**Kick-off: collaborative robot arm for laser welding**

Our buyers supply welding equipment to machine builders. They have the laser source, chiller, wire feeder and power cabinet, but no arm to carry the welding head. They want a six-axis collaborative arm that they can move from job to job and sell under their own support. We plan for 400 a year.

- **Payload and reach:** 10 kg at the tool face, welding gear included, at 1320 mm.
- **Speed:** at least 100°/s on every axis.
- **Travel:** at least ±300° at the base and at the three wrist axes.
- **Repeatability:** ±0.05 mm at the tool face.
- **Siting:** on bare steel floors and tables, with no drilling. Everything at floor level but cables and hoses, moving parts included, stays within 550 × 550 mm.
- **Mass:** at most 65 kg with its base and welding gear, without hoses. Four people carry it.
- **Supply:** the buyer's cabinet gives 48 V DC, 1200 W, a CAN bus and two stop lines, through one connector at the base.
- **Stopping:** either stop line alone stops the arm. It holds its load in any pose with the power off.
- **Tool face:** ISO 9409-1-50-4-M6.
- **Welding head:** a water-cooled wobble head with a QBH socket for 2 kW, fixed by four M4 on a 30 × 20 mm pattern. Wire of 0.8 to 1.2 mm is fed to the focus, and its aim can be set. The head must be electrically apart from the arm, because the nozzle's contact with the work releases the beam.
- **Teaching:** the welder guides the arm by hand and stores points from controls at the tool.
- **Environment:** welding shop, 5 to 40 °C, grinding dust and splashes, IP54.
- **Service:** a buyer's technician can change a joint's electronics without separating the links.

The designer's answer:

**What the stretched arm asks of the shoulder**

The worst steady load is the arm held level. The payload gives 10 × 9.81 × 1.32 = 130 N m at the shoulder. I estimate 7.2 kg for the three wrist joints, 0.6 kg for the tool flange, 2.6 kg for elbow and forearm, 5.2 kg for the elbow joint and 2.8 kg for the upper arm. At their distances they add about 160 N m, so the shoulder holds some 290 N m. The elbow holds about 120 N m.

These figures rule out one joint size throughout. A shoulder-sized joint weighs about 9 kg. Three of them at the wrist would load the shoulder with 27 × 9.81 × 1.24 = 328 N m before any payload.

**One joint design in three sizes**

The links are 625 and 575 mm from axis to axis, and the tool face lies 120 mm beyond the fifth axis: 1320 mm in all. A wrist whose three axes meet in a point is easier to compute, but it needs its own drives inside the forearm. I offset the axes instead, so that the wrist is three copies of one small joint. The forearm runs 137 mm beside the upper arm, which lets the elbow fold to 160°.

Repeatability decides the reducer. One arc minute of play in a planetary gear moves the tool by 1320 × 0.00029 = 0.38 mm. I take strain-wave gears with a crossed-roller bearing, which also carries the next link.

| | Base, shoulder | Elbow | Wrists |
|---|---|---|---|
| Gear size, ratio | 32, 120:1 | 25, 100:1 | 17, 100:1 |
| Motor, W | 800 | 500 | 200 |
| Rated / peak, N m | 280 / 459 | 140 / 204 | 44 / 70 |
| Speed, °/s | 120 | 150 | 180 |
| Brake at the joint, N m | 605 | 263 | 61 |

The flexspline is fixed and the circular spline turns, so the true ratios are 121 and 101. The brake figures are motor-side torque times ratio, without friction. At full speed and rated torque the shoulder gives 280 × 2.094 = 586 W. At a wrist, 44 N m holds 10 kg at 44 / 98 = 0.45 m from the axis, less what the joints beyond it weigh.

**Keeping gear, motor and encoders in line**

The front flange centres both the gear and the motor housing on the motor shaft's front bearing. That bearing locates the shaft; the rear one slides. The shaft is 42CrMo4, turned and ground, with an induction-hardened track for its seal. Flanges and motor housings are 6061, turned.

The joint has an incremental ring on the motor shaft and a 20-bit absolute ring on the output. One bit is 0.008 mm at full reach. The absolute ring sits on a cable tube that is fixed to the output and runs back through the hollow shaft. Its own bearing centres the reader's carrier before the carrier is screwed down.

**Castings for the links**

The joint housings, foot, upper arm and elbow are hollow and need machining only at their seats. At 400 to 1,200 of each a year I sand cast them in A356 round cores. Milling from solid would cut most of the metal away. Die casting would need a steel die for each shape, with cores that must draw out of branched and bent hollows.

The upper arm narrows to about Ø112 with a 4.5 mm wall. At the peak of 459 N m that section sees 12 N/mm². The forearm is a drawn 6061 tube, Ø90 × 4, with turned collars bonded in and clocked by pins. The caps are moulded in PC-ABS, with a slanted seam that clears the housing's branch.

Each link enters the next with a spigot and is held by a ring of countersunk radial screws under a stretched rubber band; the collar at the tool goes without the band. A bolted face flange would stand out beyond the housing. Tilting about the shoulder's edge would load the worst of twenty M4, on a 71 mm radius, with 4 × 459 / (3 × 20 × 0.071) = 431 N. I estimate 450 N of friction there, which is little margin. The shoulder's seam therefore has 28, and its worst screw sees 308 N. Twenty at the elbow see 4 × 204 / (3 × 20 × 0.057) = 239 N, where twelve would see 398 N. The forearm's root has room for sixteen only, on a 38 mm radius, which see up to 447 N.

**Holding on without drilling**

The arm would tip on its own weight. Its plate is 320 mm across, so 290 N m needs 290 / (9.81 × 0.16) = 185 kg in all, far more than the arm weighs. I use four bought switchable magnets of 350 kg each under a 340 × 320 × 15 mm plate. The two on the far side, 236 mm from the others, resist 2 × 3434 × 0.236 = 1,620 N m on thick, clean steel. Four slots in the plate are the hand holds.

**Cables through the middle, hoses outside**

Power and bus run through every hollow shaft, from one drive board to the next. Nothing grips them in the tube. A joint's turn spreads over some 300 mm of loose core at the wrists and 400 mm or more elsewhere, between a loop under the cap and the next plug. The supply cores are 4 mm² as far as the elbow and 1.5 mm² beyond.

The fibre, water and gas are too thick for a 12 mm bore at the wrist. They run outside in a sleeve, past two posts on the forearm, and the wire has its own conduit.

Each stop line opens its own switch in every brake's return. The motors slow and hold the arm while the brakes close, and a timer then takes the power off their drivers.

**A head that is held firmly but insulated**

A milled bracket on the ISO face carries a joystick, a display and eight buttons, and leads to a mounting block with a grip. A 20 mm acetal block separates this from the head plate. Four M5 in glass-epoxy bushes clamp it with 16 kN, about 8 N/mm² at the mounting block. Conical washers keep up the force as the acetal creeps. No screw or dowel touches metal on both sides. Two pins in each face bring the head back to its place.

The wire guide hangs from the head on a rod that slides and turns in a pinch clamp. A pivot at its end sets the wire's angle.

**Building it and opening it**

Each joint is built first. Motor and gear go in from the output end; brake, encoders and drive board go in from the cap end. Then the links are joined from the foot up, and the drive boards' plugs are pushed in from the open cap ends. The tool flange is plugged up just before it closes. Retaining plates and caps follow, then the welding gear. For service the cap comes off with three or five screws, and the board lies under one plate.

**Check against the brief**

- **Payload and reach:** the reach is met, the payload missed by a little. By estimated masses, 10 kg at 1320 mm asks some 290 N m of a shoulder rated at 280 N m, so only about 9 kg can be held there for long. A load centred farther from the shoulder must be derated more; with the wrist turned 45°, even the tool face lies at 1370 mm. The welding gear alone, about 4.5 kg, leaves room. For the full 10 kg the shoulder needs a gear and motor rated at 320 N m or more, a tenth over that estimate, which add mass and bulk.
- **Speed:** met for each axis alone, 120°/s at the slowest. Shoulder and elbow lifting the full load together at 100°/s give about 700 W at the joints. At an assumed 65 % efficiency that draws some 1,100 W of the 1200 W supply, and the six brakes take 48 W more. So 100°/s on both at once isn't shown: the drives' efficiency has to be measured, and the buyer asked for more power if it is lower. At 120°/s the same lift would need about 1,300 W, so the controller holds it to 100°/s.
- **Travel:** the joints are laid out for ±360° at base and wrists; the cores' life in twist is to be tested. With the welding gear on, the outside sleeve and conduit wind up first. I count ±300° as missed in that state. The controller limits the turn there to what a trial of sleeve and conduit allows. The hoses can't go inside, so I must ask the buyer how much travel welding needs.
- **Repeatability:** to be tested.
- **Siting:** size and no drilling met; the magnets' levers sweep about 461 × 481 mm. Against turning, the magnets hold only by friction: at an assumed 0.2, 4 × 3434 × 0.2 × 0.17 = 467 N m. The base joint's peak is 459 N m, and a brake stop's 1,064 N m would slide the plate. It needs stronger magnets or a gentler stop. Thin, painted or rusty steel cuts the hold, so each site needs a pull test. A lever knocked back could let the arm tip, so each latches when its magnet is on, and turns back only with its thumb button pressed. A lever left off still could: each magnet needs a switch that keeps the arm stopped until it is on, and the switch's place and wiring have to be worked out.
- **Mass:** met as modelled, 56.3 kg by estimate. That leaves 8.7 kg for the larger shoulder drive and the other changes, to be checked once they are drawn.
- **Supply:** met, 48 V at 25 A, bus and stop lines through one 40 A connector in the foot. The cabinet also needs a brake chopper, and contactors that drop 0.5 s after the lines; I must ask the buyer for both.
- **Stopping:** two independent lines are provided; stopping time is to be tested. Holding is met: the brakes give 605 N m against some 290 at the shoulder, 263 against 120 at the elbow and 61 against a rated 44 at the wrists, though the wrists' 61 N m is under their 70 N m peak.
- **Tool face:** met, four M6 and a 6 mm pin hole on Ø50, with a Ø63 boss and a Ø31.5 recess.
- **Welding head:** pattern, insulation from the arm and wire sizes met. The beam's release is not: the nozzle ends 6 mm short of the focus, so it doesn't touch the work there, while the wire does and reaches the head through its metal guide. The nozzle must touch at focus, and the guide must be insulated from the head. Clamp force after creep is to be tested.
- **Teaching:** controls met. There is no force sensor: hand guiding relies on motor current and the encoders, and its feel is to be tested. A fault could drive the arm into the welder, so the grip needs a three-position enabling switch and a stop button beside it. The bus has no cores for them: both need double contacts, a cable to the cabinet in the outside sleeve, and safety inputs there, which the buyer has yet to confirm.
- **Environment:** lip seals, O-rings and gaskets close the joints. The keypad panel would let splashes in along its edge, so it lies on a 1 mm EPDM gasket. Silicone sealant closes the panel round joystick, buttons and display, fills its standoffs' open ends, and plugs the bore by which the lead comes in. At the tool flange the socket's pocket and the light ring's lead cut through the joint face, which leaves no path for an O-ring. That face, the lead's slot and the seats of the flange's screws get sealant too, as do the shoulder, the dowel's slot and the screw heads of the bandless collar behind it. IP54 and board temperature at 40 °C are to be tested; these three places are the first doubts.
- **Service:** met, from the cap end.
- **Volume:** 400 a year suits the processes chosen. Not costed.
- **Seam screws:** at peak torque, 308 N at the shoulder and 239 N at the elbow leave room under the estimated 450 N. Up to 447 N at the forearm's root is a thin margin. A brake that grips the moving shoulder can add 605 N m to the 459 N m with which the motor slows it. That is 4 × 1,064 / (3 × 28 × 0.071) = 714 N, and could make the seam slip. The forearm's root fares worse: the elbow's brake and motor, 263 and 204 N m, can load its screws with up to 4 × 467 / (3 × 16 × 0.038) = 1,024 N. At the wrists, 61 and 70 N m load the worst of twelve M3 with 4 × 131 / (3 × 12 × 0.039) = 373 N; by thread area I expect only some 260 N of friction there. All these seams need larger screws, sized with margin for such a stop with the new shoulder drive; their bands may grow wider. The same torques pass through the gears, at over twice the repeated peak in shoulder and elbow. Either the stop is changed so that brake and motor don't add, or the gears are chosen for it. A test of every seam at peak torque and in a brake stop comes first.

**Open points**

The model that follows doesn't have these changes yet.

- Holding up its release: larger seam screws, magnet switches, enabling switch and stop button, shoulder drive, brake stop, hold against turning, nozzle and wire guide.
- Holding it up too: the buyer's answers on travel, safety inputs and the cabinet's equipment, the mass with all changes, and every point still to be tested.

design.py (build123d, millimetres) builds the pieces and their assembly, and ends with product, the parts list, where each made piece names the folder of its shop programs. Its other words: bodies: what moves as one, the first standing still; joins: how the copies of a body hold; joints: a tree, each at 0 in the pose drawn; couples: gears, screws, belts and cables; cables: drawn only; order: each copy with the way it comes from, and how far; show: about six seconds of the product at work; stands: false if it is held, hung or bolted down; mounted: what a wall, door or bench holds; yearly: how many are made in a year; spec: the ratings, loads, sizes and flows of such a product; drives: what moves each axis; tools: tool points with their payload. Part 1 of 4:

FILE: design.py
"""Six-axis collaborative arm, 10 kg at 1320 mm, on a magnetic base plate, with a laser welding head."""

import math
from dataclasses import dataclass, replace
from functools import cache

from build123d import *


# ---------------------------------------------------------------- the arm and its pose
UPPER_ARM, FOREARM = 625, 575  # from axis to axis
ELBOW_OFFSET = 137  # from the upper arm's centre line to the forearm's
FLANGE_REACH = 120  # from J5 to the tool face
POSE = (-20.2, -10.4, 127.6, 41.4, -7, 17)  # degrees from the zero of J1 to J6
RANGE = (360, 360, 160, 360, 360, 360)  # either side of zero

# ---------------------------------------------------------------- standard parts
PITCH = {3: 0.5, 4: 0.7, 5: 0.8, 6: 1, 8: 1.25, 10: 1.5}
TAP_DRILL = {3: 2.5, 4: 3.3, 5: 4.2, 6: 5, 8: 6.8, 10: 8.5}
CLEARANCE = {3: 3.4, 4: 4.5, 5: 5.5, 6: 6.6, 8: 9, 10: 11}
HEAD = {3: 5.5, 4: 7, 5: 8.5, 6: 10, 8: 13, 10: 16}  # ISO 4762
COUNTERBORE = {3: 6.5, 4: 8, 5: 10, 6: 11}
KEY = {3: 2.5, 4: 3, 5: 4, 6: 5, 8: 6, 10: 8}
PILLAR_THREAD = 8
SUNK_HEAD = 2.24  # ISO 10642, in thread diameters
DRILL_POINT, JIG_POINT = 140, 118  # on the machines, and of the twist drills in a jig
LEAD = 0.5  # lead-in chamfer of seats and spigots
PLAY, WIDE_PLAY = 0.03, 0.05  # on the radius, off each spigot; the second from 60 across
PRESS, SLIDE = 0.01, 0.01  # on the radius: off the seats of dowels and bearings that are pressed in, and on to those that slide
CLOSE = 0.005  # on the radius, off the ground seat that centres the wave generator
BOND = 0.03  # glue line, on the radius

# ---------------------------------------------------------------- joint modules
BAND_T, BAND_STRETCH, BAND_SINK = 1, 0.3, 0.3  # rubber band over the radial screws, and how deep their heads lie
SPIGOT_WALL = 7  # under the radial screws
SOCKET_STOCK = 1.5  # the branch is cast this much under its socket
CAP_WALL, CAP_EDGE, CAP_RECESS, CAP_BOSS = 2.5, 4, 3.7, 4.7
GASKET_T, GASKET_GAP, GASKET_W = 3, 2, 3.5  # closed-cell foam, free and squeezed
SEAL_WASHER = (3.2, 6, 0.5)  # under each cap screw
BEARING_W, THIN_BEARING_W, SEAL_W, SEAL_LIP = 7, 4, 4, 3.5
WEAR_WALL = 0.3  # of the hard sleeve on the motor shaft's nose, on which the inner seal runs
TIGHT = 0.005  # k5: on to the radius of the motor shaft's bearing seats
SNAP_RING, SNAP_GROOVE = (2.3, 1.5), (0.6, 1.6)  # radial and axial; one for each ring of the locating bearing
END_WALL, END_FLOAT = 9, 0.5  # rear wall of the motor housing, and the room behind the bearing that slides in it
GEAR_FLANGE, GEAR_RECESS, GEAR_PILOT = 4, 2.5, 2  # the flexspline's flange, its centring recess, and the front flange's spigot in that
SEAM_PLAY = 0.3  # between a seam ring and the housing that turns over it
SEAM_SEAL, SEAL_SEAT, LIP_GRIP = 4, (1, 4.5), 0.2  # the lip seal behind it, radial; its seat, into the wall and deep; how far the land spreads its lips
SEAM_PIN_L = 10  # the dowel in each spigot, which runs into a slot in the socket
MOTOR_PIN, MOTOR_PIN_L, PIN_CLEARANCE, MOTOR_PIN_DEPTH = 3, 10, 0.1, 5  # clocks front flange, motor housing and joint housing
BRAKE_EAR = 3
LEAD_SLOT_W, LEAD_SLOT_CORNER = 10, 2.5  # in the motor housing's rear wall; it passes the motor's plug, 20 x 8.4 or 12 x 8.6
TRACK_GAP, READ_CHIP, RING_ROOM = 0.6, 1.4, 1.5  # from both code rings to the reader's chips, their height, and the room that the rings have for setting
CARRIER_SUNK, CARRIER_FLOAT, CARRIER_SCREW_L = 3, 0.4, 10  # its legs' screws have flat seats, and this much room all round
BOARD_T, PLATE_T, CARRIER_T, CARRIER_LIP = 1.6, 3, 6, 1
SPACER, PAD_T, PILLAR_STUD = (3.2, 6, 4), 4.5, 10  # under the boards; the gap pad between bridge and carrier, free
PILLAR_ANGLES, LEG_ANGLES, READER_ANGLES = (0, 120, 240), (20, 140, 260), (90, 210, 330)  # on and under the encoder carrier
OPEN_SIDE = 180  # where the rim is lowest: the motor's socket and the encoder rings' set screws are reached from here
SOCKET_ROOM = 5  # from the middle of the motor's socket to the carrier
BRAKE_LEAD_ANGLE, READER_LEAD_ANGLE, BUS_ANGLE = 85, 278, -35  # where their sockets lie on the drive board, mouths outward
EDGE_PLUG_Z = 2.5  # height of the cores in those
XT60, XT30 = (-7.2, 23, 4.2), (5, 17, 2.6)  # lying supply plugs: plus to the left of minus, from the socket's middle to the plug's tail, height of the cores
HEAVY_D, LIGHT_D, BUS_D = 3.3, 2.2, 2.4
BEND, LANE_GAP, GUARD_WALL, GUARD_LIP = 3.1, 0.3, 0.8, 1.5  # least radius in diameters, room between cores side by side; the rubber rings at the tube's ends
TUBE_WALL, TUBE_PLAY, TUBE_SKIM = 1, 0.5, 0.1  # the cable tube lets the plugs through; its ends are skimmed
ORING_CORD, ORING_GROOVE = 1, (1.5, 0.8)
NUT_WALL, NUT_PIN = 5, 2.5
FLAT_DEPTH, FLAT_PLAY = 1, 0.06  # driving flats at both ends of the motor shaft, and the room over each in the hubs, which pass its thread and its encoder seat


@dataclass(eq=False)
class Size:
    """One size of joint module. Origin: where the branch crosses the axis; +z to the cap, +x along the branch."""

    name: str
    r: float  # housing
    wall: float
    out: float  # to the housing's output end
    gap: float  # seam between two links
    branch: float  # to the branch's face
    blend: float
    band: float
    spigot: float
    radial: tuple  # screws under the band: thread, length, count
    pin: int  # the seam's dowel
    rim: float  # height of the cap's slanted seat on the axis
    slant: float
    top: float
    crown: tuple  # the cap's top: mean radius, lobe
    cap_screw_r: float
    cap_screws: tuple  # angles
    gear: int  # strain-wave size
    ratio: int
    gear_r: float
    gear_l: float
    gear_sunk: float  # from the output end to the circular spline
    race_l: float  # outer ring with the flexspline's flange
    gear_screws: tuple  # thread, length, count, radius
    spline_r: float
    spline_l: float
    spline_screws: tuple  # thread, length, count, radius
    flex_r: float
    flange: float  # front flange and motor flange, each
    ledge: float  # the housing's inner flange
    stator_r: float
    rotor_r: float
    stack: float
    overhang: float  # end windings
    motor_wall: float
    bearing: tuple  # name, inner and outer radius, width
    rear_bearing: tuple  # it passes through the stator on its shaft
    nut: tuple  # pitch, height
    nose_r: float  # the shaft's end in the inner seal
    tube_r: float
    tube_bearing: tuple
    brake_l: float
    pillar_r: float
    legs: tuple  # of the encoder carrier: thread, across flats, length, stud
    pillar_l: float  # on the drive board
    pad: tuple  # over the bridge: radial, across
    notch_w: float  # in the carrier, for the motor's socket
    lead_d: float  # motor cable
    lead_slot: tuple  # for its plug: radius of the middle, length
    core_d: float  # the supply's two cores in the cable tube
    supply_plugs: tuple  # for the branch and the cable tube
    supply_y: float  # they lie either side of the axis
    amps: int  # motor, rated, in each phase
    watts: int
    brake_nm: float
    grams: dict  # catalogue masses

    def __post_init__(s):
        s.neck = s.r - 1
        s.shaft_r, s.bearing_r = s.bearing[1:3]
        s.rear_r, s.rear_w = s.rear_bearing[2:]
        s.seat_r = s.neck - BAND_T
        s.radial_z = s.band / 2  # the radial screws, below the socket's face
        s.bore_r = s.r - s.wall
        s.socket_r = s.bore_r - 2
        s.collar_r = s.bore_r - 0.5
        s.face = -s.out - s.gap  # where the next link begins
        s.spline_z = s.gear_sunk - s.out
        s.gear_z = s.spline_z + s.gear_l
        s.race_z = s.gear_z - s.race_l
        s.motor_z = s.gear_z + s.flange
        s.ledge_z = s.motor_z + s.flange
        s.motor_r = s.stator_r + s.motor_wall
        s.bearing_z = s.gear_z - 5  # the locating bearing
        s.seal_z = s.bearing_z + BEARING_W + 0.5
        s.rotor_seat = s.shaft_r + 1.5  # the outer seal runs on it too
        s.pilot_r = s.spline_r + 2
        s.stack_z = s.motor_z + 5 + s.overhang
        s.stack_end = s.stack_z + s.stack
        s.wall_z = s.stack_end + s.overhang + 2
        s.seat_z = s.wall_z + s.rear_w + END_FLOAT
        s.brake_z = s.wall_z + END_WALL
        s.brake_r = s.pillar_r - 5
        s.ring_z = s.brake_z + s.brake_l + 0.5
        s.carrier_z = s.brake_z + BRAKE_EAR + s.legs[2]
        s.reader_z = s.carrier_z - BOARD_T
        s.track_z = s.reader_z - READ_CHIP - TRACK_GAP
        s.carrier_top = s.carrier_z + CARRIER_T
        s.tube_bearing_z = s.carrier_top - CARRIER_LIP - THIN_BEARING_W
        s.board_top = s.carrier_top + SPACER[2] + BOARD_T
        s.plate_z = s.board_top + s.pillar_l
        s.board_r = s.pillar_r + 8
        s.plug_r = s.pillar_r + 1.5  # the motor's socket
        s.edge_plug_r = s.board_r - 8  # the small sockets that face outward
        s.entry_r = s.tube_r + 8  # the socket of the bus cable from the tube
        s.riser_r = max(s.motor_r, s.board_r) + 4  # where cables pass the board's edge
        s.loop_z, s.loop_y = s.top - CAP_WALL - 2, s.supply_y + 3.6  # the service loops under the cap
        s.drive_r = s.shaft_r - 1.5  # seats of the wave generator and the brake
        s.end_r = s.drive_r - FLAT_DEPTH  # the shaft's thread and its encoder seat
        s.reader_screw_r = s.end_r + 14
        s.thread_z = s.spline_z - s.nut[1] - 0.5
        s.hub_z = s.thread_z - 1
        s.shaft_z = (s.hub_z - SEAL_W, s.ring_z + 5)
        s.floor_z = s.face - 1
        s.boss_r = s.nose_r + SEAL_LIP + 3
        s.tube_z = (s.face - s.spigot + 1, s.carrier_top - 1.5)
        s.opening_r = s.tube_r - TUBE_WALL  # in the board and the output flange
        s.mouth_r = s.bore_r + SEAL_SEAT[0]
        s.land_r = s.mouth_r - SEAM_SEAL
        s.oring_r, s.spline_oring_r = (r - d / 2 - 2 for d, _, _, r in (s.gear_screws, s.spline_screws))  # inside both rings of screws


LARGE = Size(
    "Large", r=78, wall=5, out=90, gap=3, branch=94, blend=14, band=11, spigot=12, radial=(4, 12, 28), pin=4,
    rim=60, slant=18, top=95, crown=(67, 4), cap_screw_r=56, cap_screws=(42, 100, 180, 260, 318),
    gear=32, ratio=120, gear_r=71, gear_l=42, gear_sunk=8, race_l=29, gear_screws=(5, 50, 12, 66),
    spline_r=55, spline_l=14, spline_screws=(5, 25, 16, 50), flex_r=40.5, flange=5, ledge=12,
    stator_r=55, rotor_r=34, stack=32, overhang=7, motor_wall=4, bearing=("6809", 22.5, 29, BEARING_W), rear_bearing=("6809", 22.5, 29, BEARING_W),
    nut=(1.5, 4), nose_r=17.5, tube_r=14, tube_bearing=("6706", 15, 18.5, THIN_BEARING_W), brake_l=20, pillar_r=48, legs=(5, 8, 29, 10), pillar_l=15, pad=(15, 42), notch_w=24,
    lead_d=7, lead_slot=(47.5, 23), core_d=HEAVY_D, supply_plugs=(XT60, XT60), supply_y=26, amps=16, watts=800, brake_nm=5,
    grams=dict(flexspline=230, spline=480, generator=370, outer=1090, inner=760, stator=1350, rotor=400, brake=480, disc=60, bearing=40))
MEDIUM = Size(
    "Medium", r=64, wall=5, out=79, gap=2, branch=80, blend=11, band=11, spigot=12, radial=(4, 12, 20), pin=4,
    rim=37, slant=28, top=79, crown=(51, 3), cap_screw_r=44, cap_screws=(60, 180, 300),
    gear=25, ratio=100, gear_r=55, gear_l=34, gear_sunk=7, race_l=22, gear_screws=(4, 40, 12, 51),
    spline_r=42.5, spline_l=10, spline_screws=(4, 16, 16, 38.5), flex_r=31, flange=4.5, ledge=10,
    stator_r=42.5, rotor_r=26, stack=25, overhang=6, motor_wall=3.5, bearing=("6807", 17.5, 23.5, BEARING_W), rear_bearing=("6807", 17.5, 23.5, BEARING_W),
    nut=(1.5, 4), nose_r=12.5, tube_r=10, tube_bearing=("6705", 12.5, 16, THIN_BEARING_W), brake_l=18, pillar_r=38, legs=(4, 7, 27, 10), pillar_l=9, pad=(12, 42), notch_w=24,
    lead_d=5.5, lead_slot=(35, 23), core_d=LIGHT_D, supply_plugs=(XT60, XT30), supply_y=20, amps=10, watts=500, brake_nm=2.6,
    grams=dict(flexspline=150, spline=230, generator=160, outer=470, inner=360, stator=660, rotor=180, brake=280, disc=35, bearing=28))
SMALL = Size(
    "Small", r=45, wall=4, out=61, gap=2, branch=57, blend=8, band=10, spigot=9, radial=(3, 10, 12), pin=3,
    rim=32, slant=23, top=77, crown=(37.5, 2.5), cap_screw_r=34, cap_screws=(60, 180, 300),
    gear=17, ratio=100, gear_r=40, gear_l=27, gear_sunk=6, race_l=19, gear_screws=(3, 35, 12, 37),
    spline_r=30, spline_l=8, spline_screws=(3, 16, 16, 27), flex_r=21.5, flange=4, ledge=8,
    stator_r=30, rotor_r=18, stack=18, overhang=5, motor_wall=3, bearing=("6805", 12.5, 18.5, BEARING_W), rear_bearing=("6705", 12.5, 16, THIN_BEARING_W),
    nut=(1, 3), nose_r=9, tube_r=7, tube_bearing=("6703", 8.5, 11.5, THIN_BEARING_W), brake_l=15, pillar_r=27, legs=(3, 5.5, 24, 8), pillar_l=10, pad=(6, 28), notch_w=16,
    lead_d=4, lead_slot=(23.5, 14), core_d=LIGHT_D, supply_plugs=(XT30, XT30), supply_y=15, amps=4, watts=200, brake_nm=0.6,
    grams=dict(flexspline=60, spline=90, generator=60, outer=220, inner=150, stator=260, rotor=55, brake=110, disc=15, bearing=20))
SIZES = (LARGE, MEDIUM, SMALL)
ROOT = replace(SMALL, name="Root", wall=5, band=16, spigot=16, radial=(4, 12, 16), pin=4)  # the seam between elbow and forearm, which bears the torque of J3

# ---------------------------------------------------------------- base
PLATE = (340, 320, 15)
PLATE_CORNER, NOTCH_EDGE = 20, 1
HAND_SLOT, HAND_AT, HAND_EDGE = (134, 36), (135, 128), 3
MAGNET_AT, MAGNET_H, MAGNET_CAP = (118, 128), 75, 14
MAGNET_HOLES = ((-39, 0), (39, 0), (-19, 38), (19, 38))  # from its spindle; +y toward the plate's middle
NOTCH_W, MAGNET_SUNK, PLATE_DOWEL = 32, 7, 11
LEVER_L, LEVER_D, LEVER_H = 112, 20, 45
FOOT_R, FOOT_H, FOOT_RIM, FOOT_FLOOR = 97, 72, 22, 16
FOOT_BORE, FOOT_THROAT = 72.5, 68.5  # at the bottom and the top
BOLT_R, BOLT_ANGLES, BOLT_POCKET = 87, (45, 135, 225, 315), 18
DOWEL_ANGLES, DOWEL_POCKET, FOOT_DOWEL = (75, 255), 14, (8, 25)
BOX_X, BOX_W, BOX_H, BOX_Z = 91, 82, 48, 25  # the two boxes on the foot; height of their middle
WINDOW, WINDOW_DEPTH = (48, 26, 7), 26
COVER, COVER_SCREWS = (72, 40, 2), (62, 30)
COVER_GASKET, COVER_GAP = 1, 0.8  # free and squeezed
INLET_D, INLET_SCREWS = 24, (26, 26)

# ---------------------------------------------------------------- links
ARM_L = UPPER_ARM - LARGE.branch - MEDIUM.branch
ARM_FLANGE, ARM_ROOT, ARM_WAIST, ARM_WALL = 16, (61, 36), (56, 300), 4.5  # root and waist: radius, height
ELBOW_FACE, ELBOW_NECK = ELBOW_OFFSET + MEDIUM.face, 119
# sections round the bend: inner point (x, z), outer point (x, z), half width, wall
ELBOW_ROWS = (((64, 44.3), (-58, 14), 62, 6.5), ((66.5, 44), (-35, -20), 59, 5.5), ((73, 44), (4, -42), 54, 5), ((86, 44), (55, -46), 48, 5))
TUBE_R, TUBE_T, COLLAR_RIM, COLLAR_PLUG, COLLAR_BOND = 45, 4, 4, 25, 0.15  # wall, plug and its glue line
TUBE_PIN, TUBE_PIN_DEPTH = (2, 8), 5  # clocks each collar to the tube
FOREARM_END = FOREARM - SMALL.branch
FOREARM_TUBE = FOREARM_END - ELBOW_NECK - 2 * COLLAR_RIM
CLAMP_AT, CLAMP_W, CLAMP_T, LINER_W, LINER_T = (148, 423), 13, 1.5, 18, 2.5
CLAMP_GAP, POST_TOP, SADDLE_R, SADDLE_W, SADDLE_SCREW_L = 2, 169, 14, 18, 25

# ---------------------------------------------------------------- tool flange: ISO 9409-1-50-4-M6
ISO_BOSS, ISO_PCD, ISO_RECESS, ISO_DOWEL = (63, 3), 50, (31.5, 6), 6
LIGHT_Z, LIGHT_H, LIGHT_R = 48, 8, 42  # the light ring's groove: top above the tool face, width, floor
LIGHT_PLAY = 0.2  # the ring's end play in it, so that the flange seats on the collar alone
TOOL_ROOM, TOOL_FLOOR, TOOL_BORE, TOOL_SCREW_R, FLANGE_SUNK = 30, 14, 20, 36.5, 13
TOOL_SOCKET_Z, TOOL_SOCKET_ANGLE = 27, 240
SOCKET_THREAD, SOCKET_COLLAR, SOCKET_WALL, SOCKET_FACE = (10, 0.75), (13, 3), 6, (16, 1)  # it goes in from inside, lead and plug on; the nut's spot face
SOCKET_POCKET, POCKET_CORNER = (20, 20.5), 3.5  # behind that wall, open toward the collar: width, depth
PILOT_L, KEYPAD_LEAD_D, FLANGE_PIN = 10, 3, (3, 10)

# ---------------------------------------------------------------- teaching bracket; origin on the tool face
BRACKET_W, BRACKET_T, BRACKET_HEEL, HEEL_R, BRACKET_KNEE = 56, 30, 38, 26, 41
BRACKET_SLOPE, BRACKET_RUN, BRACKET_TILT, BRACKET_TOE = 52, 163, 15, 22
KEYPAD, KEYPAD_AT = (152, 52, 3), 82  # its middle, down the slope
KEYPAD_ROOM, ROOM_CORNER, KEYPAD_SCREWS = (136, 44, 24), 6.5, (144, 40)
JOYSTICK_X, JOYSTICK_D, DISPLAY_X, DISPLAY = -48, 26, -10, (20, 26)
KEYPAD_BOARD, KEYPAD_DROP = (94, 40), 9  # and how far it lies under the panel
KEYPAD_PLUGS = dict(link=(-17.5, -3), joystick=(-17.5, 11))
BUTTON_D, BUTTON_PITCH = 10, 0.75
BUTTON_FLATS, BUTTON_PLAY, BUTTON_NUT = 9, 0.1, (12, 2)  # the flats keep its pins in line with the board
BUTTONS = (*((x, y) for x in (16, 36, 56) for y in (-14, 14)), (26, 0), (46, 0))
STANDOFF_D, STANDOFFS = 4.2, (31, 32)  # clinched flush round the display

# ---------------------------------------------------------------- head mount; origin on the bracket's lower bend, z up
BLOCK_X, BLOCK_NEAR, BLOCK_T, BLOCK_SHOULDER = 74, -56, 32, 42
GRIP_AT, GRIP_D, GRIP_H, GRIP_FLATS = (58, -41), 24, 118, (21, 8)
GRIP_SUNK, TOE_SUNK, M4_SUNK, PIVOT_SUNK = 14, 34, 4.5, 7  # counterbores
INSULATOR, MOUNT_DROP = (20, 110, 44), 4
HEAD_PLATE, HEAD_PLATE_Y = (10, 84, 88), -13
MOUNT_X = BLOCK_X + INSULATOR[0]
HEAD_X = MOUNT_X + HEAD_PLATE[0]
TOE_SCREWS = ((-16, -15), (16, -15))  # (y, z)
PLATE_SCREWS, PLATE_SCREW_L, PLATE_THREAD = ((-45, -12.5), (2, -12.5), (-29, -27), (18, -27)), 35, 10  # M5 in two rows, through head plate and insulator into the block
PLATE_SUNK, BUSH_HOLE, BUSH_BORE, BUSH_COLLAR = (14, 7), 7, 5.2, (13.5, 1)  # each lies in an insulating bush
PLATE_WASHER, SPRING_WASHER = (5.3, 12, 1), (5.3, 11, 1.2, 1.4)  # the second is conical, DIN 6796: 1.55 high when free, 1.4 at 4 kN
MOUNT_DOWEL, MOUNT_DOWEL_DEPTH = (5, 12), 6.5  # two in each face from the bracket to the head
DIAMOND, DIAMOND_PLAY = (4.2, 6.2), 0.015  # the head's second one is relieved toward the first: the rhombus's diagonals, and what is off the radius of its lands
TOE_DOWELS, BLOCK_DOWELS, PLATE_DOWELS, HEAD_DOWELS = ((-22, -6), (22, -24)), ((-45, -27), (2, -27)), ((-47, -40), (21, -40)), ((18, -12), (-1, -79))
HEAD_SCREWS = ((-16, -58), (14, -58), (-16, -78), (14, -78))
ARM_SCREWS = (-16, -28)
HEAD_BODY, HEAD_TOP = (54, 58, 112), 26
HEAD_NEAR, HEAD_BOTTOM = -30, -130
LOCK_X, FLUTE, FLUTE_PITCH, HEAD_RECESS = HEAD_X + 12, (1.6, 34), 3, (24, 2, 20)  # on its near face
NOZZLE_AT, NOZZLE_TIP, NOZZLE_L, STANDOFF = (132, -16), -326, 35.5, 6
NOZZLE_MOUTH = 6  # passes a 5 mm wobble and the shield gas
FIBRE_AT, HOSES_AT = (138, -8), ((109, 6), (116, 0))  # water in and out
FAR_HOSES_AT = ((132, 21), (144, 21))  # shield gas and the head's control cable
CONDUIT_D, CONDUIT_HOLE, CONDUIT_AT, CONDUIT_ARM_T = 9, 12, (161, -79), 12
TIE_HOLE, TIE_HOLES = 5, [(CONDUIT_AT[0] - x, CONDUIT_AT[1]) for x in (11, 21)]
ROD_AT, ROD_D, ROD_WALL, ROD_Z = (146, -58), 20, 4, (-262, -38)
ROD_GROOVE, ROD_GROOVE_AT = (0.4, 0.9), 34  # depth and width; from its lower end
GUIDE_ARM, GUIDE_ARM_Z, GUIDE_LUG, SLIT = (26, 54, 20), -151, (6, 24), 1.5
SWIVEL_D, SWIVEL_L, SWIVEL_SEAT, SWIVEL_FLAT = 28, 50, 18, 10
GUIDE_TURN, GUIDE_RISE, GUIDE_BLOCK, GUIDE_OFFSET, WIRE_WAY = -45, 43, (24, 20, 36), -8, 3


# ---------------------------------------------------------------- places
def branch_socket(s):
    return Location(Plane((s.branch, 0, 0), x_dir=(0, 0, 1), z_dir=(1, 0, 0)))


def standing_on(socket, s):
    """The output of a module whose spigot is in that socket."""
    return socket * Pos(0, 0, -s.face)


def hanging_from(output, s):
    """The housing whose branch takes that output's spigot."""
    return output * Pos(0, 0, s.face) * branch_socket(s).inverse()


BASE = Pos(0, 0, MAGNET_H + PLATE[2])
OUT1 = standing_on(BASE * Pos(0, 0, FOOT_H), LARGE)
J1 = OUT1 * Rot(0, 0, 90 + POSE[0])
OUT2 = standing_on(J1 * branch_socket(LARGE), LARGE)
J2 = OUT2 * Rot(0, 0, POSE[1])
ARM = J2 * branch_socket(LARGE)
J3 = J2 * Pos(UPPER_ARM, 0, 0) * Rot(0, 0, 180)
OUT3 = J3 * Rot(0, 0, 180 + POSE[2])
ELBOW = OUT3 * Pos(0, 0, -ELBOW_OFFSET)
FORE = ELBOW * Location(Plane((0, 0, 0), x_dir=(0, 0, 1), z_dir=(1, 0, 0)))  # z along the forearm, y up
J4 = ELBOW * Pos(FOREARM, 0, 0) * Rot(0, 180, 0)
OUT4 = J4 * Rot(0, 0, POSE[3])
J5 = hanging_from(OUT4, SMALL)
OUT5 = J5 * Rot(0, 0, 90 + POSE[4])
J6 = hanging_from(OUT5, SMALL)
OUT6 = J6 * Rot(0, 0, 180 + POSE[5])
TOOL = OUT6 * Pos(0, 0, -FLANGE_REACH)
SLOPE = Pos(BRACKET_KNEE, 0, 0) * Rot(0, BRACKET_SLOPE, 0)  # on the bracket
TOE = SLOPE * Pos(BRACKET_RUN, 0, 0) * Rot(0, BRACKET_TILT - BRACKET_SLOPE, 0)
PANEL = TOOL * SLOPE * Pos(KEYPAD_AT, 0, COVER_GAP)  # on its gasket
MOUNT = TOOL * TOE
FOCUS = Pos(*NOZZLE_AT, NOZZLE_TIP - STANDOFF)
ALONG_X, ALONG_Y = Rot(0, 90, 0), Rot(-90, 0, 0)  # turn z onto +x, +y
FLIP = Rot(180, 0, 0)

# the wire guide aims at the focus; its pivot lies on the guide rod's axis
GUIDE_PLANE = FOCUS * Rot(0, 0, GUIDE_TURN)
ROD_IN_PLANE = (GUIDE_PLANE.inverse() * Pos(*ROD_AT, 0)).position
GUIDE_REACH = (ROD_IN_PLANE.X - GUIDE_OFFSET * math.sin(math.radians(GUIDE_RISE))) / math.cos(math.radians(GUIDE_RISE))
GUIDE = GUIDE_PLANE * Pos(0, ROD_IN_PLANE.Y + SWIVEL_FLAT + GUIDE_BLOCK[1] / 2, 0) * Rot(0, 90 - GUIDE_RISE, 0) * Pos(0, 0, GUIDE_REACH)
SWIVEL = Pos(*ROD_AT, ROD_Z[0] + SWIVEL_SEAT) * Rot(0, 0, GUIDE_TURN)
SWIVEL_PIVOT = round((SWIVEL.inverse() * GUIDE * Pos(GUIDE_OFFSET, 0, 0)).position.Z, 2)

HOUSINGS = {LARGE: (J1, J2), MEDIUM: (J3,), SMALL: (J4, J5, J6)}
OUTPUTS = {LARGE: (OUT1, OUT2), MEDIUM: (OUT3,), SMALL: (OUT4, OUT5, OUT6)}
# every socket that a band closes, by its face
SOCKETS = {
    LARGE: (BASE * Pos(0, 0, FOOT_H), J1 * branch_socket(LARGE), ARM),
    MEDIUM: (J3 * branch_socket(MEDIUM), ELBOW * Pos(0, 0, ELBOW_FACE)),
    ROOT: (FORE * Pos(0, 0, ELBOW_NECK),),
    SMALL: tuple(j * branch_socket(SMALL) for j in HOUSINGS[SMALL]),
}
TOOL_COLLAR = OUT6 * Pos(0, 0, SMALL.face)
WRIST_COLLAR = FORE * Pos(0, 0, FOREARM_END) * Rot(0, 180, 0)
MAGNETS = [Pos(x * MAGNET_AT[0], y * MAGNET_AT[1], MAGNET_H) * Rot(0, 0, 90 + 90 * y) for x, y in ((-1, -1), (1, -1), (1, 1), (-1, 1))]
LEVERS = [Pos(m.position) * Rot(0, 0, 90 if m.position.X < 0 else -90) for m in MAGNETS]
BOXES = [Rot(0, 0, a) * Location(Plane((BOX_X, 0, BOX_Z), x_dir=(0, 1, 0), z_dir=(1, 0, 0))) for a in (0, 180)]  # cover, inlet
CLAMPS = [FORE * Pos(0, 0, z) for z in CLAMP_AT]


def around(r, angles, z=0):
    """Places on a circle; a number gives that many, evenly spaced, half a step off the x axis."""
    if isinstance(angles, int):
        angles = [(k + 0.5) * 360 / angles for k in range(angles)]
    return [Rot(0, 0, a) * Pos(r, 0, z) for a in angles]


def corners(size, z=0):
    return [Pos(x * size[0] / 2, y * size[1] / 2, z) for x in (-1, 1) for y in (-1, 1)]


def radial_places(s, r, z=0):
    """The ring of radial screws below a socket's face at z, each pointing outward."""
    return [place * ALONG_X for place in around(r, s.radial[2], z - s.radial_z)]


def pin_place(s, z=0):
    """The seam's dowel, between two of those screws, on the spigot's outside."""
    return Pos(s.socket_r, 0, z - s.radial_z) * ALONG_X


def motor_pin(s, z):
    return Pos(s.gear_screws[3], 0, z)


def board_place(s):
    """The drive board lies parts down, its bridge on the open side; its sockets face the cap."""
    return Location(Plane((0, 0, s.board_top), x_dir=(0, -1, 0), z_dir=(0, 0, -1)))


def pad_place(s):
    return Rot(0, 0, OPEN_SIDE) * Pos(s.plug_r - SOCKET_ROOM - s.pad[0] / 2, 0, s.carrier_top)


def on_face_x(x, spots, way=1):
    return [Pos(x, y, z) * Rot(0, 90 * way, 0) for y, z in spots]


def rim_plane(s, lift=0):
    return Plane(Pos(0, 0, s.rim) * Rot(0, -s.slant, 0) * Pos(0, 0, lift))


# ---------------------------------------------------------------- sketches and cutters
def half_section(*points):
    """A turned piece's half section from (r, z) corners; a third number chamfers that corner."""
    line = []
    for k, (r, z, *size) in enumerate(points):
        here = Vector(r, z)
        neighbours = (points[k - 1], points[(k + 1) % len(points)])
        line += [here + (Vector(*n[:2]) - here).normalized() * size[0] for n in neighbours] if size else [here]
    with BuildSketch(Plane.XZ) as sketch:
        with BuildLine():
            Polyline(*line, close=True)
        make_face()
    return sketch.sketch


def ring_section(inner, outer, low, high, edge=None):
    ends = (edge,) if edge else ()
    return half_section((inner, low, *ends), (outer, low, *ends), (outer, high, *ends), (inner, high, *ends))


def point_depth(d, point=DRILL_POINT):
    return d / 2 / math.tan(math.radians(point / 2))


def pilot_depth(d, depth):
    return depth + 2 * PITCH[d]


@cache
def drilled(d, depth, above=0, point=DRILL_POINT):
    """A hole from z = 0 down, with the drill's point."""
    return revolve_alone((0, above), (d / 2, above), (d / 2, -depth), (0, -depth - point_depth(d, point)))


@cache
def tapped(d, depth):
    """A blind tapped hole with its deeper pilot."""
    core, floor = TAP_DRILL[d], pilot_depth(d, depth)
    return revolve_alone((0, 0), (d / 2, 0), (d / 2, -depth), (core / 2, -depth), (core / 2, -floor), (0, -floor - point_depth(core)))


@cache
def counterbored(d, sunk, depth, above=0):
    head, shank = COUNTERBORE[d] / 2, CLEARANCE[d] / 2
    return revolve_alone((0, above), (head, above), (head, -sunk), (shank, -sunk), (shank, -depth), (0, -depth))


@cache
def countersunk(d, depth):
    """For an ISO 10642 head that lies BAND_SINK below z = 0."""
    head, shank = SUNK_HEAD * d / 2 + BAND_SINK, CLEARANCE[d] / 2
    return revolve_alone((0, 0.1), (head + 0.1, 0.1), (shank, shank - head), (shank, -depth), (0, -depth))


def revolve_alone(*points):
    with BuildPart() as cutter:
        revolve(half_section(*points), Axis.Z)
    return cutter.part


def cut(cutter, places=(Location(),)):
    """Takes a cutter out of the piece being built, at each place."""
    with Locations(*places):
        add(cutter, mode=Mode.SUBTRACT)


def slot_depth(s):
    return s.radial_z + s.pin / 2 + 0.5


def cut_socket(s, face, outside=None):
    """Below that face: the bore for a spigot, the holes of the radial screws and the dowel's slot."""
    outside, floor = outside or s.seat_r, -s.spigot - 0.5
    cut(revolve_alone((0, 0), (s.socket_r + LEAD, 0), (s.socket_r, -LEAD), (s.socket_r, floor), (0, floor)), [face])
    cut(countersunk(s.radial[0], outside - s.socket_r + 1), [face * p for p in radial_places(s, outside)])
    with Locations(face * Pos(s.socket_r - 1, 0, 0)):
        Box(outside - s.socket_r + 2, s.pin + 2 * SLIDE, slot_depth(s), align=(Align.MIN, Align.CENTER, Align.MAX), mode=Mode.SUBTRACT)


def cut_spigot_holes(s, face=Location()):
    """Below that shoulder: the threads of the radial screws and the dowel's seat."""
    cut(drilled(s.radial[0], SPIGOT_WALL + 1), [face * p for p in radial_places(s, s.socket_r)])
    cut(drilled(s.pin - 2 * PRESS, SPIGOT_WALL + 1), [face * pin_place(s)])


def dowel_hole(pressed, point=DRILL_POINT):
    """For a dowel of the head mount."""
    return drilled(MOUNT_DOWEL[0] + (-2 * PRESS if pressed else 2 * SLIDE), MOUNT_DOWEL_DEPTH, point=point)


def double_flat(s, r):
    """A bore that slides on the motor shaft's flats."""
    with BuildSketch() as sketch:
        Circle(r)
        Rectangle(2 * r, 2 * (s.end_r + FLAT_PLAY), mode=Mode.INTERSECT)
    return sketch.sketch


def eared(inner, outer, ear_r, angles, ear_w):
    """A ring with round-ended ears that reach out to holes on ear_r."""
    with BuildSketch() as sketch:
        Circle(outer)
        with Locations(*around(ear_r / 2, angles)):
            SlotCenterToCenter(ear_r, ear_w)
        Circle(inner, mode=Mode.SUBTRACT)
    return sketch.sketch


UP = (Align.CENTER, Align.CENTER, Align.MIN)
DOWN = (Align.CENTER, Align.CENTER, Align.MAX)


# ---------------------------------------------------------------- screws, pins and pillars (bought)
def hex_socket(across, top):
    with BuildSketch(Plane.XY.offset(top)) as sketch:
        RegularPolygon(across / 2, 6, major_radius=False)
    return sketch.sketch


@cache
def make_cap_screw(d, length):
    with BuildPart() as screw:
        revolve(half_section((0, -length), (d / 2, -length, min(0.12 * d, 0.6)), (d / 2, 0), (HEAD[d] / 2, 0), (HEAD[d] / 2, d, 0.09 * d), (0, d)), Axis.Z)
        extrude(hex_socket(KEY[d], d), -0.55 * d, mode=Mode.SUBTRACT)
    return screw.part


@cache
def make_sunk_screw(d, length):
    head = SUNK_HEAD * d / 2
    with BuildPart() as screw:
        revolve(half_section((0, -length), (d / 2, -length, 0.1 * d), (d / 2, d / 2 - head), (head, 0), (0, 0)), Axis.Z)
        extrude(hex_socket(KEY[d] - 0.5, 0), -0.44 * d, mode=Mode.SUBTRACT)
    return screw.part


@cache
def make_button_screw(d, length):
    with BuildPart() as screw:
        revolve(half_section((0, -length), (d / 2, -length, 0.12 * d), (d / 2, 0), (0.95 * d, 0), (0.95 * d, 0.1 * d), (0.75 * d, 0.38 * d), (0.42 * d, 0.55 * d), (0, 0.55 * d)), Axis.Z)
        extrude(hex_socket(KEY[d] - 0.5, 0.55 * d), -0.35 * d, mode=Mode.SUBTRACT)
    return screw.part


@cache
def make_set_screw(d, length):
    with BuildPart() as screw:
        revolve(half_section((0, -length), (d / 2, -length, 0.12 * d), (d / 2, 0), (0, 0)), Axis.Z)
        extrude(hex_socket(d / 2, 0), -0.45 * d, mode=Mode.SUBTRACT)
    return screw.part


@cache
def make_dowel(d, length):
    with BuildPart() as pin:
        revolve(half_section((0, 0), (d / 2, 0, 0.1 * d), (d / 2, length, 0.1 * d), (0, length)), Axis.Z)
    return pin.part


def make_diamond_pin():
    """Its round half is pressed in. The other bears only on two lands, which face along y, and so takes up the scatter between two holes along x."""
    (d, length), (x, y) = MOUNT_DOWEL, (size / 2 for size in DIAMOND)
    with BuildPart() as pin:
        Cylinder(d / 2, length / 2, align=UP)
        with BuildSketch(Plane.XY.offset(length / 2)):
            Polygon((x, 0), (0, y), (-x, 0), (0, -y))
            Circle(d / 2 - DIAMOND_PLAY, mode=Mode.INTERSECT)
        extrude(amount=length / 2)
        add(make_dowel(d, length), mode=Mode.INTERSECT)  # the lead-ins
    return pin.part


@cache
def make_sleeve(bore, d, length):
    with BuildPart() as sleeve:
        revolve(ring_section(bore / 2, d / 2, 0, length), Axis.Z)
    return sleeve.part


def make_nut():
    with BuildPart() as nut:
        extrude(hex_socket(13, 0), 6.8)
        Hole(4)
    return nut.part


@cache
def make_pillar(d, across, length, stud):
    with BuildPart() as pillar:
        extrude(hex_socket(across, 0), length)
        Cylinder(d / 2, stud, align=DOWN)
        with Locations((0, 0, length)):
            Cylinder(d / 2, PILLAR_THREAD, align=DOWN, mode=Mode.SUBTRACT)
    return pillar.part


# ---------------------------------------------------------------- joint module: made pieces
@cache
def housing_skin(s, stock=0, longer=0):
    """The barrel and its branch, blended, below the cap's slanted seat."""
    with BuildPart() as skin:
        with Locations((0, 0, -s.out - stock)):
            Cylinder(s.r, s.out + 2 * s.top, align=UP, rotation=(0, 0, 180))
        with Locations(ALONG_X):
            Cylinder(s.neck, s.branch + s.blend, align=UP, rotation=(0, 0, 90))
        crotch = [e for e in skin.edges() if e.geom_type not in (GeomType.LINE, GeomType.CIRCLE)]
        fillet(crotch, s.blend)
        split(bisect_by=rim_plane(s, stock), keep=Keep.BOTTOM)
        split(bisect_by=Plane.YZ.offset(s.branch - s.band + longer), keep=Keep.BOTTOM)
    return skin.part


@cache
def housing_room(s, stock=0, past=1):
    """The hollow: the gear's bore, the opening in the ledge, the motor room and the branch."""
    low, high, ledge_top = -s.out - past, s.rim + s.r / 2 + past, s.ledge_z + s.ledge
    with BuildPart() as room:
        with Locations(ALONG_X):
            Cylinder(s.socket_r - SOCKET_STOCK, s.branch + past, align=UP, rotation=(0, 0, 90))
        with Locations((0, 0, ledge_top)):
            Cylinder(s.r, 2 * s.out, align=DOWN, rotation=(0, 0, 180), mode=Mode.SUBTRACT)
        revolve(half_section((0, low), (s.bore_r - stock, low), (s.bore_r - stock, s.ledge_z - stock, *[2] * (stock > 0)), (s.motor_r - stock, s.ledge_z - stock),
                             (s.motor_r - stock, ledge_top), (s.bore_r, ledge_top, 2), (s.bore_r, high), (0, high)).rotate(Axis.Z, 180), Axis.Z)
    return room.part


@cache
def make_housing(s):
    d, _, count, r = s.gear_screws
    with BuildPart() as housing:
        add(housing_skin(s))
        with Locations(branch_socket(s)):
            Cylinder(s.seat_r, s.band, align=DOWN)
        cut(housing_room(s))
        cut(revolve_alone((0, 0), (s.mouth_r + LEAD, 0), (s.mouth_r, LEAD), (s.mouth_r, SEAL_SEAT[1]), (0, SEAL_SEAT[1])), [Pos(0, 0, -s.out)])
        cut_socket(s, branch_socket(s))
        with Locations(*around(r, count, s.ledge_z)):
            Cylinder(d / 2, s.ledge, align=UP, mode=Mode.SUBTRACT)
        cut(drilled(MOTOR_PIN + PIN_CLEARANCE, MOTOR_PIN_DEPTH), [motor_pin(s, s.ledge_z) * FLIP])
    return housing.part


def cap_outline(s, rise, fullness, inset, drop=0):
    """A section of the cap: rise 0 is the slanted rim, 1 the three-lobed top."""
    slope, lift = math.tan(math.radians(s.slant)), GASKET_GAP / math.cos(math.radians(s.slant))
    points = []
    for a in (math.radians(k * 15) for k in range(24)):
        r = s.r + fullness * (s.crown[0] - s.crown[1] * math.cos(3 * a) - s.r) - inset
        x = r * math.cos(a)
        points.append((x, r * math.sin(a), (1 - rise) * (s.rim + lift + slope * x) + rise * s.top - drop))
    return Face(Wire([Edge.make_spline(points, periodic=True, parameters=list(range(25)))]))


@cache
def cap_skin(s, wall=0):
    """The cap's outer body, or with a wall the room inside it."""
    with BuildPart() as skin:
        loft([cap_outline(s, 0, 0, wall), cap_outline(s, 0.5, 0.36, wall, 0.45 * wall), cap_outline(s, 1, 1, 0.9 * wall, wall)])
        fillet(skin.faces().filter_by(Plane.XY).edges(), CAP_EDGE - wall * 0.8)
    return skin.part


def cap_boss(s):
    return revolve_alone((0, s.plate_z + PLATE_T), (CAP_BOSS - 0.2, s.plate_z + PLATE_T), (CAP_BOSS, s.top - CAP_WALL + 0.5), (0, s.top - CAP_WALL + 0.5))


def cap_screw_hole(s):
    seat = s.top - CAP_RECESS
    return revolve_alone((0, s.plate_z + PLATE_T), (1.7, s.plate_z + PLATE_T), (1.8, seat), (3.1, seat), (3.2, s.top), (0, s.top))


@cache
def make_cap(s):
    screws = around(s.cap_screw_r, s.cap_screws)
    with BuildPart() as cap:
        add(cap_skin(s))
        cut(cap_skin(s, CAP_WALL))
        with Locations(*screws):
            add(cap_boss(s))
        cut(cap_screw_hole(s), screws)
    return cap.part


@cache
def make_gasket(s):
    """Its thickness leans out at the rim's low end, so it is cut back there: it stays inside the cap's skirt, clear of the gate's vestige."""
    stretch, lean = 1 / math.cos(math.radians(s.slant)), GASKET_T * math.tan(math.radians(s.slant))
    with BuildPart() as gasket:
        with BuildSketch():
            with Locations((lean / 2, 0)):
                Ellipse((s.r - 0.4) * stretch - lean / 2, s.r - 0.4)
            Ellipse((s.r - 0.4 - GASKET_W) * stretch, s.r - 0.4 - GASKET_W, mode=Mode.SUBTRACT)
        extrude(amount=GASKET_T)
    return gasket.part


@cache
def make_band(s):
    with BuildPart() as band:
        revolve(ring_section(s.seat_r - BAND_STRETCH, s.neck, -s.band, 0), Axis.Z)
    return band.part


@cache
def make_seam_ring(s):
    with BuildPart() as ring:
        revolve(half_section((s.collar_r + 0.1, s.face), (s.r - 0.3, s.face), (s.r - 0.3, -s.out - SEAM_PLAY), (s.collar_r + 0.1, -s.out - SEAM_PLAY)), Axis.Z)
    return ring.part


def lead_slot(s):
    with BuildSketch(Plane.XY.offset(s.wall_z)) as sketch:
        with Locations(*around(s.lead_slot[0], [OPEN_SIDE])):
            RectangleRounded(LEAD_SLOT_W, s.lead_slot[1], LEAD_SLOT_CORNER)
    return sketch.sketch


@cache
def make_motor_housing(s):
    d, _, count, r = s.gear_screws
    barrel, ledge_top = s.motor_r - WIDE_PLAY, s.ledge_z + s.ledge
    with BuildPart() as housing:
        revolve(half_section(
            (s.stator_r, s.motor_z, LEAD), (s.gear_r, s.motor_z, LEAD), (s.gear_r, s.ledge_z, LEAD), (barrel, s.ledge_z), (barrel, ledge_top),
            (s.motor_r - 0.5, ledge_top + 1), (s.motor_r - 0.5, s.brake_z, LEAD), (s.rear_r - 1.5, s.brake_z), (s.rear_r - 1.5, s.seat_z),
            (s.rear_r + SLIDE, s.seat_z), (s.rear_r + SLIDE, s.wall_z, LEAD), (s.stator_r - 1, s.wall_z), (s.stator_r - 1, s.stack_end), (s.stator_r, s.stack_end)), Axis.Z)
        with Locations(*around(r, count, s.motor_z)):
            Cylinder(CLEARANCE[d] / 2, s.flange, align=UP, mode=Mode.SUBTRACT)
        with Locations(motor_pin(s, s.motor_z)):
            Cylinder(MOTOR_PIN / 2 - PRESS, s.flange, align=UP, mode=Mode.SUBTRACT)
        with Locations(*around(s.pillar_r, LEG_ANGLES, s.wall_z)):
            Cylinder(s.legs[0] / 2, END_WALL, align=UP, mode=Mode.SUBTRACT)
        extrude(lead_slot(s), END_WALL, mode=Mode.SUBTRACT)
    return housing.part


def oring_groove(r, low):
    return ring_section(r - ORING_GROOVE[0] / 2, r + ORING_GROOVE[0] / 2, low, low + ORING_GROOVE[1])


def snap_groove(s, outer):
    """In front of the locating bearing: in the flange's bore, or on the shaft."""
    radii = (s.bearing_r - PRESS, s.bearing_r + SNAP_GROOVE[0]) if outer else (s.shaft_r - SNAP_GROOVE[0], s.shaft_r + TIGHT)
    return ring_section(*radii, s.bearing_z - SNAP_GROOVE[1], s.bearing_z)


@cache
def make_front_flange(s):
    """Its two spigots centre the gear and the motor housing on the motor shaft's locating bearing; the second is a light press fit, without play."""
    d, _, count, r = s.gear_screws
    hub, nose, back, step = s.flex_r - 1, s.bearing_z - 3.5, s.gear_z + 8, s.gear_z - GEAR_PILOT
    seat, seal, shoulder, pilot = s.bearing_r - PRESS, s.rotor_seat + SEAL_LIP, s.bearing_z + BEARING_W, s.pilot_r - SLIDE
    with BuildPart() as flange:
        revolve(half_section(
            (seat, nose, LEAD), (hub, nose, LEAD), (hub, step), (pilot, step, 0.3), (pilot, s.gear_z), (s.gear_r, s.gear_z, LEAD), (s.gear_r, s.motor_z, LEAD),
            (s.stator_r + PRESS, s.motor_z), (s.stator_r + PRESS, back, LEAD), (s.rotor_seat + 1, back), (s.rotor_seat + 1, s.seal_z + SEAL_W),
            (seal, s.seal_z + SEAL_W), (seal, shoulder, 0.3), (seat, shoulder)), Axis.Z)
        revolve(oring_groove(s.oring_r, s.gear_z), Axis.Z, mode=Mode.SUBTRACT)
        revolve(snap_groove(s, outer=True), Axis.Z, mode=Mode.SUBTRACT)
        with Locations(*around(r, count, s.gear_z)):
            Cylinder(CLEARANCE[d] / 2, s.flange, align=UP, mode=Mode.SUBTRACT)
        with Locations(motor_pin(s, s.gear_z)):
            Cylinder((MOTOR_PIN + PIN_CLEARANCE) / 2, s.flange, align=UP, mode=Mode.SUBTRACT)
    return flange.part


def shaft_flats(s):
    """From and to, along the shaft, of the flats for the wave generator and for the brake."""
    return (s.spline_z, s.spline_z + s.spline_l), (s.brake_z + 1, s.ring_z - RING_ROOM)


@cache
def make_motor_shaft(s):
    """The outer seal's track is induction hardened, and ground in one holding with the journals and the wave generator's seat. The nose and its thread stay soft."""
    (front, rear), (cam, brake) = s.shaft_z, shaft_flats(s)
    bore, journal, seat, run_out, shoulder = s.tube_r + TUBE_PLAY, s.shaft_r + TIGHT, s.drive_r - CLOSE, cam[0] + 2 * s.nut[0], s.bearing_z + BEARING_W
    hub, abutment = s.drive_r - PLAY, s.shaft_r + 1
    with BuildPart() as shaft:
        revolve(half_section(
            (bore, front), (s.nose_r, front, LEAD), (s.nose_r, s.thread_z), (s.end_r, s.thread_z, 0.4 * s.nut[0]), (s.end_r, run_out), (seat, run_out + 1), (seat, cam[1]), (journal, cam[1], 0.4),
            (journal, shoulder), (s.rotor_seat, shoulder, LEAD), (s.rotor_seat, s.stack_end), (s.shaft_r + 3, s.stack_end), (s.shaft_r + 3, s.stack_end + 3), (abutment, s.stack_end + 5),
            (abutment, s.wall_z), (journal, s.wall_z), (journal, brake[0], 0.4), (hub, brake[0]), (hub, brake[1], 0.3), (s.end_r - PLAY, brake[1]), (s.end_r - PLAY, rear, 0.3), (bore, rear)), Axis.Z)
        revolve(snap_groove(s, outer=False), Axis.Z, mode=Mode.SUBTRACT)
        for low, high in (cam, brake):
            with Locations(*around(s.end_r, (90, 270), low)):
                Box(2, 2 * s.drive_r, high - low, align=(Align.MIN, Align.CENTER, Align.MIN), mode=Mode.SUBTRACT)
    return shaft.part


def pin_holes(s):
    return around(s.end_r + NUT_WALL / 2, 4, s.spline_z)

@cache
def make_locknut(s):
    """A ring nut for a pin spanner."""
    with BuildPart() as nut:
        revolve(ring_section(s.end_r, s.end_r + NUT_WALL, s.spline_z - s.nut[1], s.spline_z), Axis.Z)
        with Locations(*pin_holes(s)):
            Hole(NUT_PIN / 2)
    return nut.part


def flange_dish(s):
    """The room for the spline screws' heads, between the boss and the spigot."""
    end, dish = s.face - s.spigot, s.socket_r - SPIGOT_WALL
    return half_section((s.boss_r, end), (dish + LEAD, end), (dish, end + LEAD), (dish, s.floor_z), (s.boss_r, s.floor_z))


@cache
def make_output_flange(s):
    """Its boss takes the inner seal, and the cable tube against a lip. The seam's seal runs on its land, which is fine-turned and hard anodised."""
    d, _, count, r = s.spline_screws
    end, collar_top, spigot, tube, seal = s.face - s.spigot, 6 - s.out, s.socket_r - WIDE_PLAY, s.tube_r - TUBE_SKIM - 2 * PRESS, s.nose_r + SEAL_LIP
    with BuildPart() as flange:
        revolve(half_section(
            (s.opening_r, end), (spigot, end, LEAD), (spigot, s.face), (s.collar_r, s.face), (s.collar_r, -s.out - SEAM_PLAY), (s.land_r, -s.out - SEAM_PLAY), (s.land_r, collar_top, 1), (s.spline_r + 2, collar_top),
            (s.spline_r + 2, s.spline_z + 2), (s.spline_r + SLIDE, s.spline_z + 2, 0.3), (s.spline_r + SLIDE, s.spline_z), (s.flex_r, s.spline_z), (s.flex_r, s.hub_z),
            (seal, s.hub_z, LEAD), (seal, s.shaft_z[0]), (s.nose_r + 1, s.shaft_z[0]), (s.nose_r + 1, s.shaft_z[0] - 1), (tube, s.shaft_z[0] - 1, LEAD), (tube, s.tube_z[0]), (s.opening_r, s.tube_z[0])), Axis.Z)
        for section in (flange_dish(s), oring_groove(s.spline_oring_r, s.spline_z - ORING_GROOVE[1])):
            revolve(section, Axis.Z, mode=Mode.SUBTRACT)
        with Locations(*around(r, count, s.floor_z)):
            Cylinder(CLEARANCE[d] / 2, s.spline_z - s.floor_z, align=UP, mode=Mode.SUBTRACT)
        cut_spigot_holes(s, Pos(0, 0, s.face))
    return flange.part


@cache
def make_cable_tube(s):
    (front, rear), (low, high), seat = s.tube_z, s.shaft_z, s.tube_r - TUBE_SKIM
    with BuildPart() as tube:
        revolve(half_section((s.opening_r, front, 0.3), (seat, front, 0.3), (seat, low), (s.tube_r, low + 0.5), (s.tube_r, high - 0.5), (seat, high), (seat, rear, 0.3), (s.opening_r, rear, 0.3)), Axis.Z)
    return tube.part


def carrier_notch(s):
    with BuildSketch() as sketch:
        with Locations(Rot(0, 0, OPEN_SIDE) * Pos(s.plug_r - SOCKET_ROOM, 0)):
            RectangleRounded(30, s.notch_w, 3.5, align=(Align.MIN, Align.CENTER))
    return sketch.sketch


def carrier_threads(s, z=0):
    return around(s.pillar_r, PILLAR_ANGLES, z) + around(s.reader_screw_r, READER_ANGLES, z)


def leg_hole(s):
    """Through the carrier, and the counterbore for a button head."""
    d = s.legs[0]
    return d + 2 * CARRIER_FLOAT, 2 * d + 1


@cache
def make_encoder_carrier(s):
    """Holds the output ring's bearing and the reader together, and takes the bridge's heat to the motor housing. Its legs' screws are tightened once the bearing has centred it."""
    seat, floor = s.tube_bearing[2] - PRESS, CARRIER_T - CARRIER_LIP
    with BuildPart() as carrier:
        with BuildSketch():
            Circle(s.board_r - 1)
            add(carrier_notch(s), mode=Mode.SUBTRACT)
        extrude(amount=CARRIER_T)
        cut(revolve_alone((0, 0), (seat + LEAD, 0), (seat, LEAD), (seat, floor), (seat - 1, floor), (seat - 1, CARRIER_T), (0, CARRIER_T)))
        with Locations(*around(s.pillar_r, LEG_ANGLES, CARRIER_T)):
            CounterBoreHole(*(d / 2 for d in leg_hole(s)), CARRIER_SUNK, CARRIER_T)
        with Locations(*carrier_threads(s)):
            Hole(1.5)
    return carrier.part


@cache
def make_retaining_plate(s):
    with BuildPart() as plate:
        with BuildSketch():
            add(eared(s.pillar_r - 4.5, s.pillar_r + 4.5, s.cap_screw_r, s.cap_screws, 7.5))
            with Locations(*around(s.pillar_r, PILLAR_ANGLES)):
                Circle(CLEARANCE[3] / 2, mode=Mode.SUBTRACT)
            with Locations(*around(s.cap_screw_r, s.cap_screws)):
                Circle(1.5, mode=Mode.SUBTRACT)
        extrude(amount=PLATE_T)
    return plate.part


def on_board(s, place):
    """A place in the housing, as x and y on the drive board."""
    return tuple(round(v, 2) for v in (board_place(s).inverse() * place).position)[:2]


@cache
def make_drive_board(s):
    with BuildPart() as board:
        with BuildSketch():
            Circle(s.board_r)
            Circle(s.opening_r, mode=Mode.SUBTRACT)
            with Locations(*[on_board(s, p) for p in around(s.pillar_r, PILLAR_ANGLES)]):
                Circle(1.6, mode=Mode.SUBTRACT)
        extrude(amount=BOARD_T)
    return board.part


# ---------------------------------------------------------------- joint module: bought pieces
def race_line(s, side):
    """The crossed rollers' track between the two rings, from the output end back; side is +1 for the outer ring."""
    r, z, half = s.spline_r + 1 + side * 0.03, s.race_z + s.race_l / 2 - 1, s.gear / 10
    return [(r, z - half), (r + half * 0.6, z), (r, z + half)]


@cache
def make_outer_race(s):
    d, _, count, r = s.gear_screws
    inner, back = race_line(s, 1)[0][0], s.gear_z - GEAR_FLANGE
    with BuildPart() as race:
        revolve(half_section((inner, s.race_z), *race_line(s, 1), (inner, back), (s.gear_r, back), (s.gear_r, s.race_z, LEAD)), Axis.Z)
        with Locations(*around(r, count)):
            Hole(CLEARANCE[d] / 2)
    return race.part


@cache
def make_inner_race(s):
    outer, front, back = race_line(s, -1)[0][0], s.spline_z + s.spline_l, s.gear_z - GEAR_FLANGE - 0.5
    nose = [(s.spline_r, front), (s.spline_r, s.race_z + 0.5), (outer, s.race_z + 0.5)] if front < s.race_z else [(outer, front)]
    with BuildPart() as race:
        revolve(half_section((s.flex_r + 2, front), *nose, *race_line(s, -1), (outer, back), (s.flex_r + 2, back)), Axis.Z)
    return race.part


@cache
def make_circular_spline(s):
    d, _, count, r = s.spline_screws
    with BuildPart() as spline:
        revolve(ring_section(s.flex_r + 0.7, s.spline_r, s.spline_z, s.spline_z + s.spline_l), Axis.Z)
        with Locations(*around(r, count)):
            Hole(d / 2)
    return spline.part


@cache
def make_flexspline(s):
    d, _, count, r = s.gear_screws
    rim, web, low = s.pilot_r, s.gear_z - GEAR_RECESS, s.gear_z - GEAR_FLANGE
    with BuildPart() as spline:
        revolve(half_section((s.flex_r - 0.2, s.spline_z + 0.5), (s.flex_r + 0.6, s.spline_z + 0.5), (s.flex_r + 0.6, web - 0.8), (rim, web - 0.8), (rim, low),
                             (s.gear_r, low), (s.gear_r, s.gear_z), (rim, s.gear_z, 0.3), (rim, web), (s.flex_r - 0.2, web)), Axis.Z)
        with Locations(*around(r, count)):
            Hole(CLEARANCE[d] / 2)
    return spline.part


@cache
def make_wave_generator(s):
    """Its bore centres it; the flats only drive, and the locknut clamps it against the shaft's shoulder."""
    with BuildPart() as cam:
        with BuildSketch(Plane.XY.offset(s.spline_z)):
            Ellipse(s.flex_r - 0.3, s.flex_r - 0.9)
            add(double_flat(s, s.drive_r), mode=Mode.SUBTRACT)
        extrude(amount=s.spline_l)
    return cam.part


@cache
def make_stator(s):
    inner, outer, low, high = s.rotor_r + 0.5, s.stator_r - BOND, s.stack_z - s.overhang, s.stack_end + s.overhang
    with BuildPart() as stator:
        revolve(half_section((inner, s.stack_z), (inner + 1.5, s.stack_z), (inner + 1.5, low, 1.5), (outer - 1.5, low, 1.5), (outer - 1.5, s.stack_z), (outer, s.stack_z),
                             (outer, s.stack_end), (outer - 1.5, s.stack_end), (outer - 1.5, high, 1), (inner + 1.5, high, 1.5), (inner + 1.5, s.stack_end), (inner, s.stack_end)), Axis.Z)
    return stator.part


@cache
def make_rotor(s):
    with BuildPart() as rotor:
        revolve(ring_section(s.rotor_seat + BOND, s.rotor_r, s.stack_z, s.stack_end, 0.3), Axis.Z)
    return rotor.part


@cache
def make_bearing_ring(bearing, outer):
    _, bore, outside, width = bearing
    wall, ridge, edge = (1.9, 1.5, 0.3) if width == BEARING_W else (1.2, 0.8, 0.2)
    r, middle, seat = bore + wall + 0.05 * outer, width / 2, outside if outer else bore
    with BuildPart() as ring:
        revolve(half_section((seat, 0, edge), (r, 0), (r, middle - ridge), (r + ridge, middle), (r, middle + ridge), (r, width), (seat, width, edge)), Axis.Z)
    return ring.part


@cache
def make_snap_ring(s, outer):
    wide, thick = SNAP_RING
    inner = s.bearing_r + SNAP_GROOVE[0] - wide if outer else s.shaft_r - SNAP_GROOVE[0]
    with BuildPart() as ring:
        revolve(ring_section(inner, inner + wide, s.bearing_z - thick, s.bearing_z), Axis.Z, 340 if outer else 352)
    return ring.part
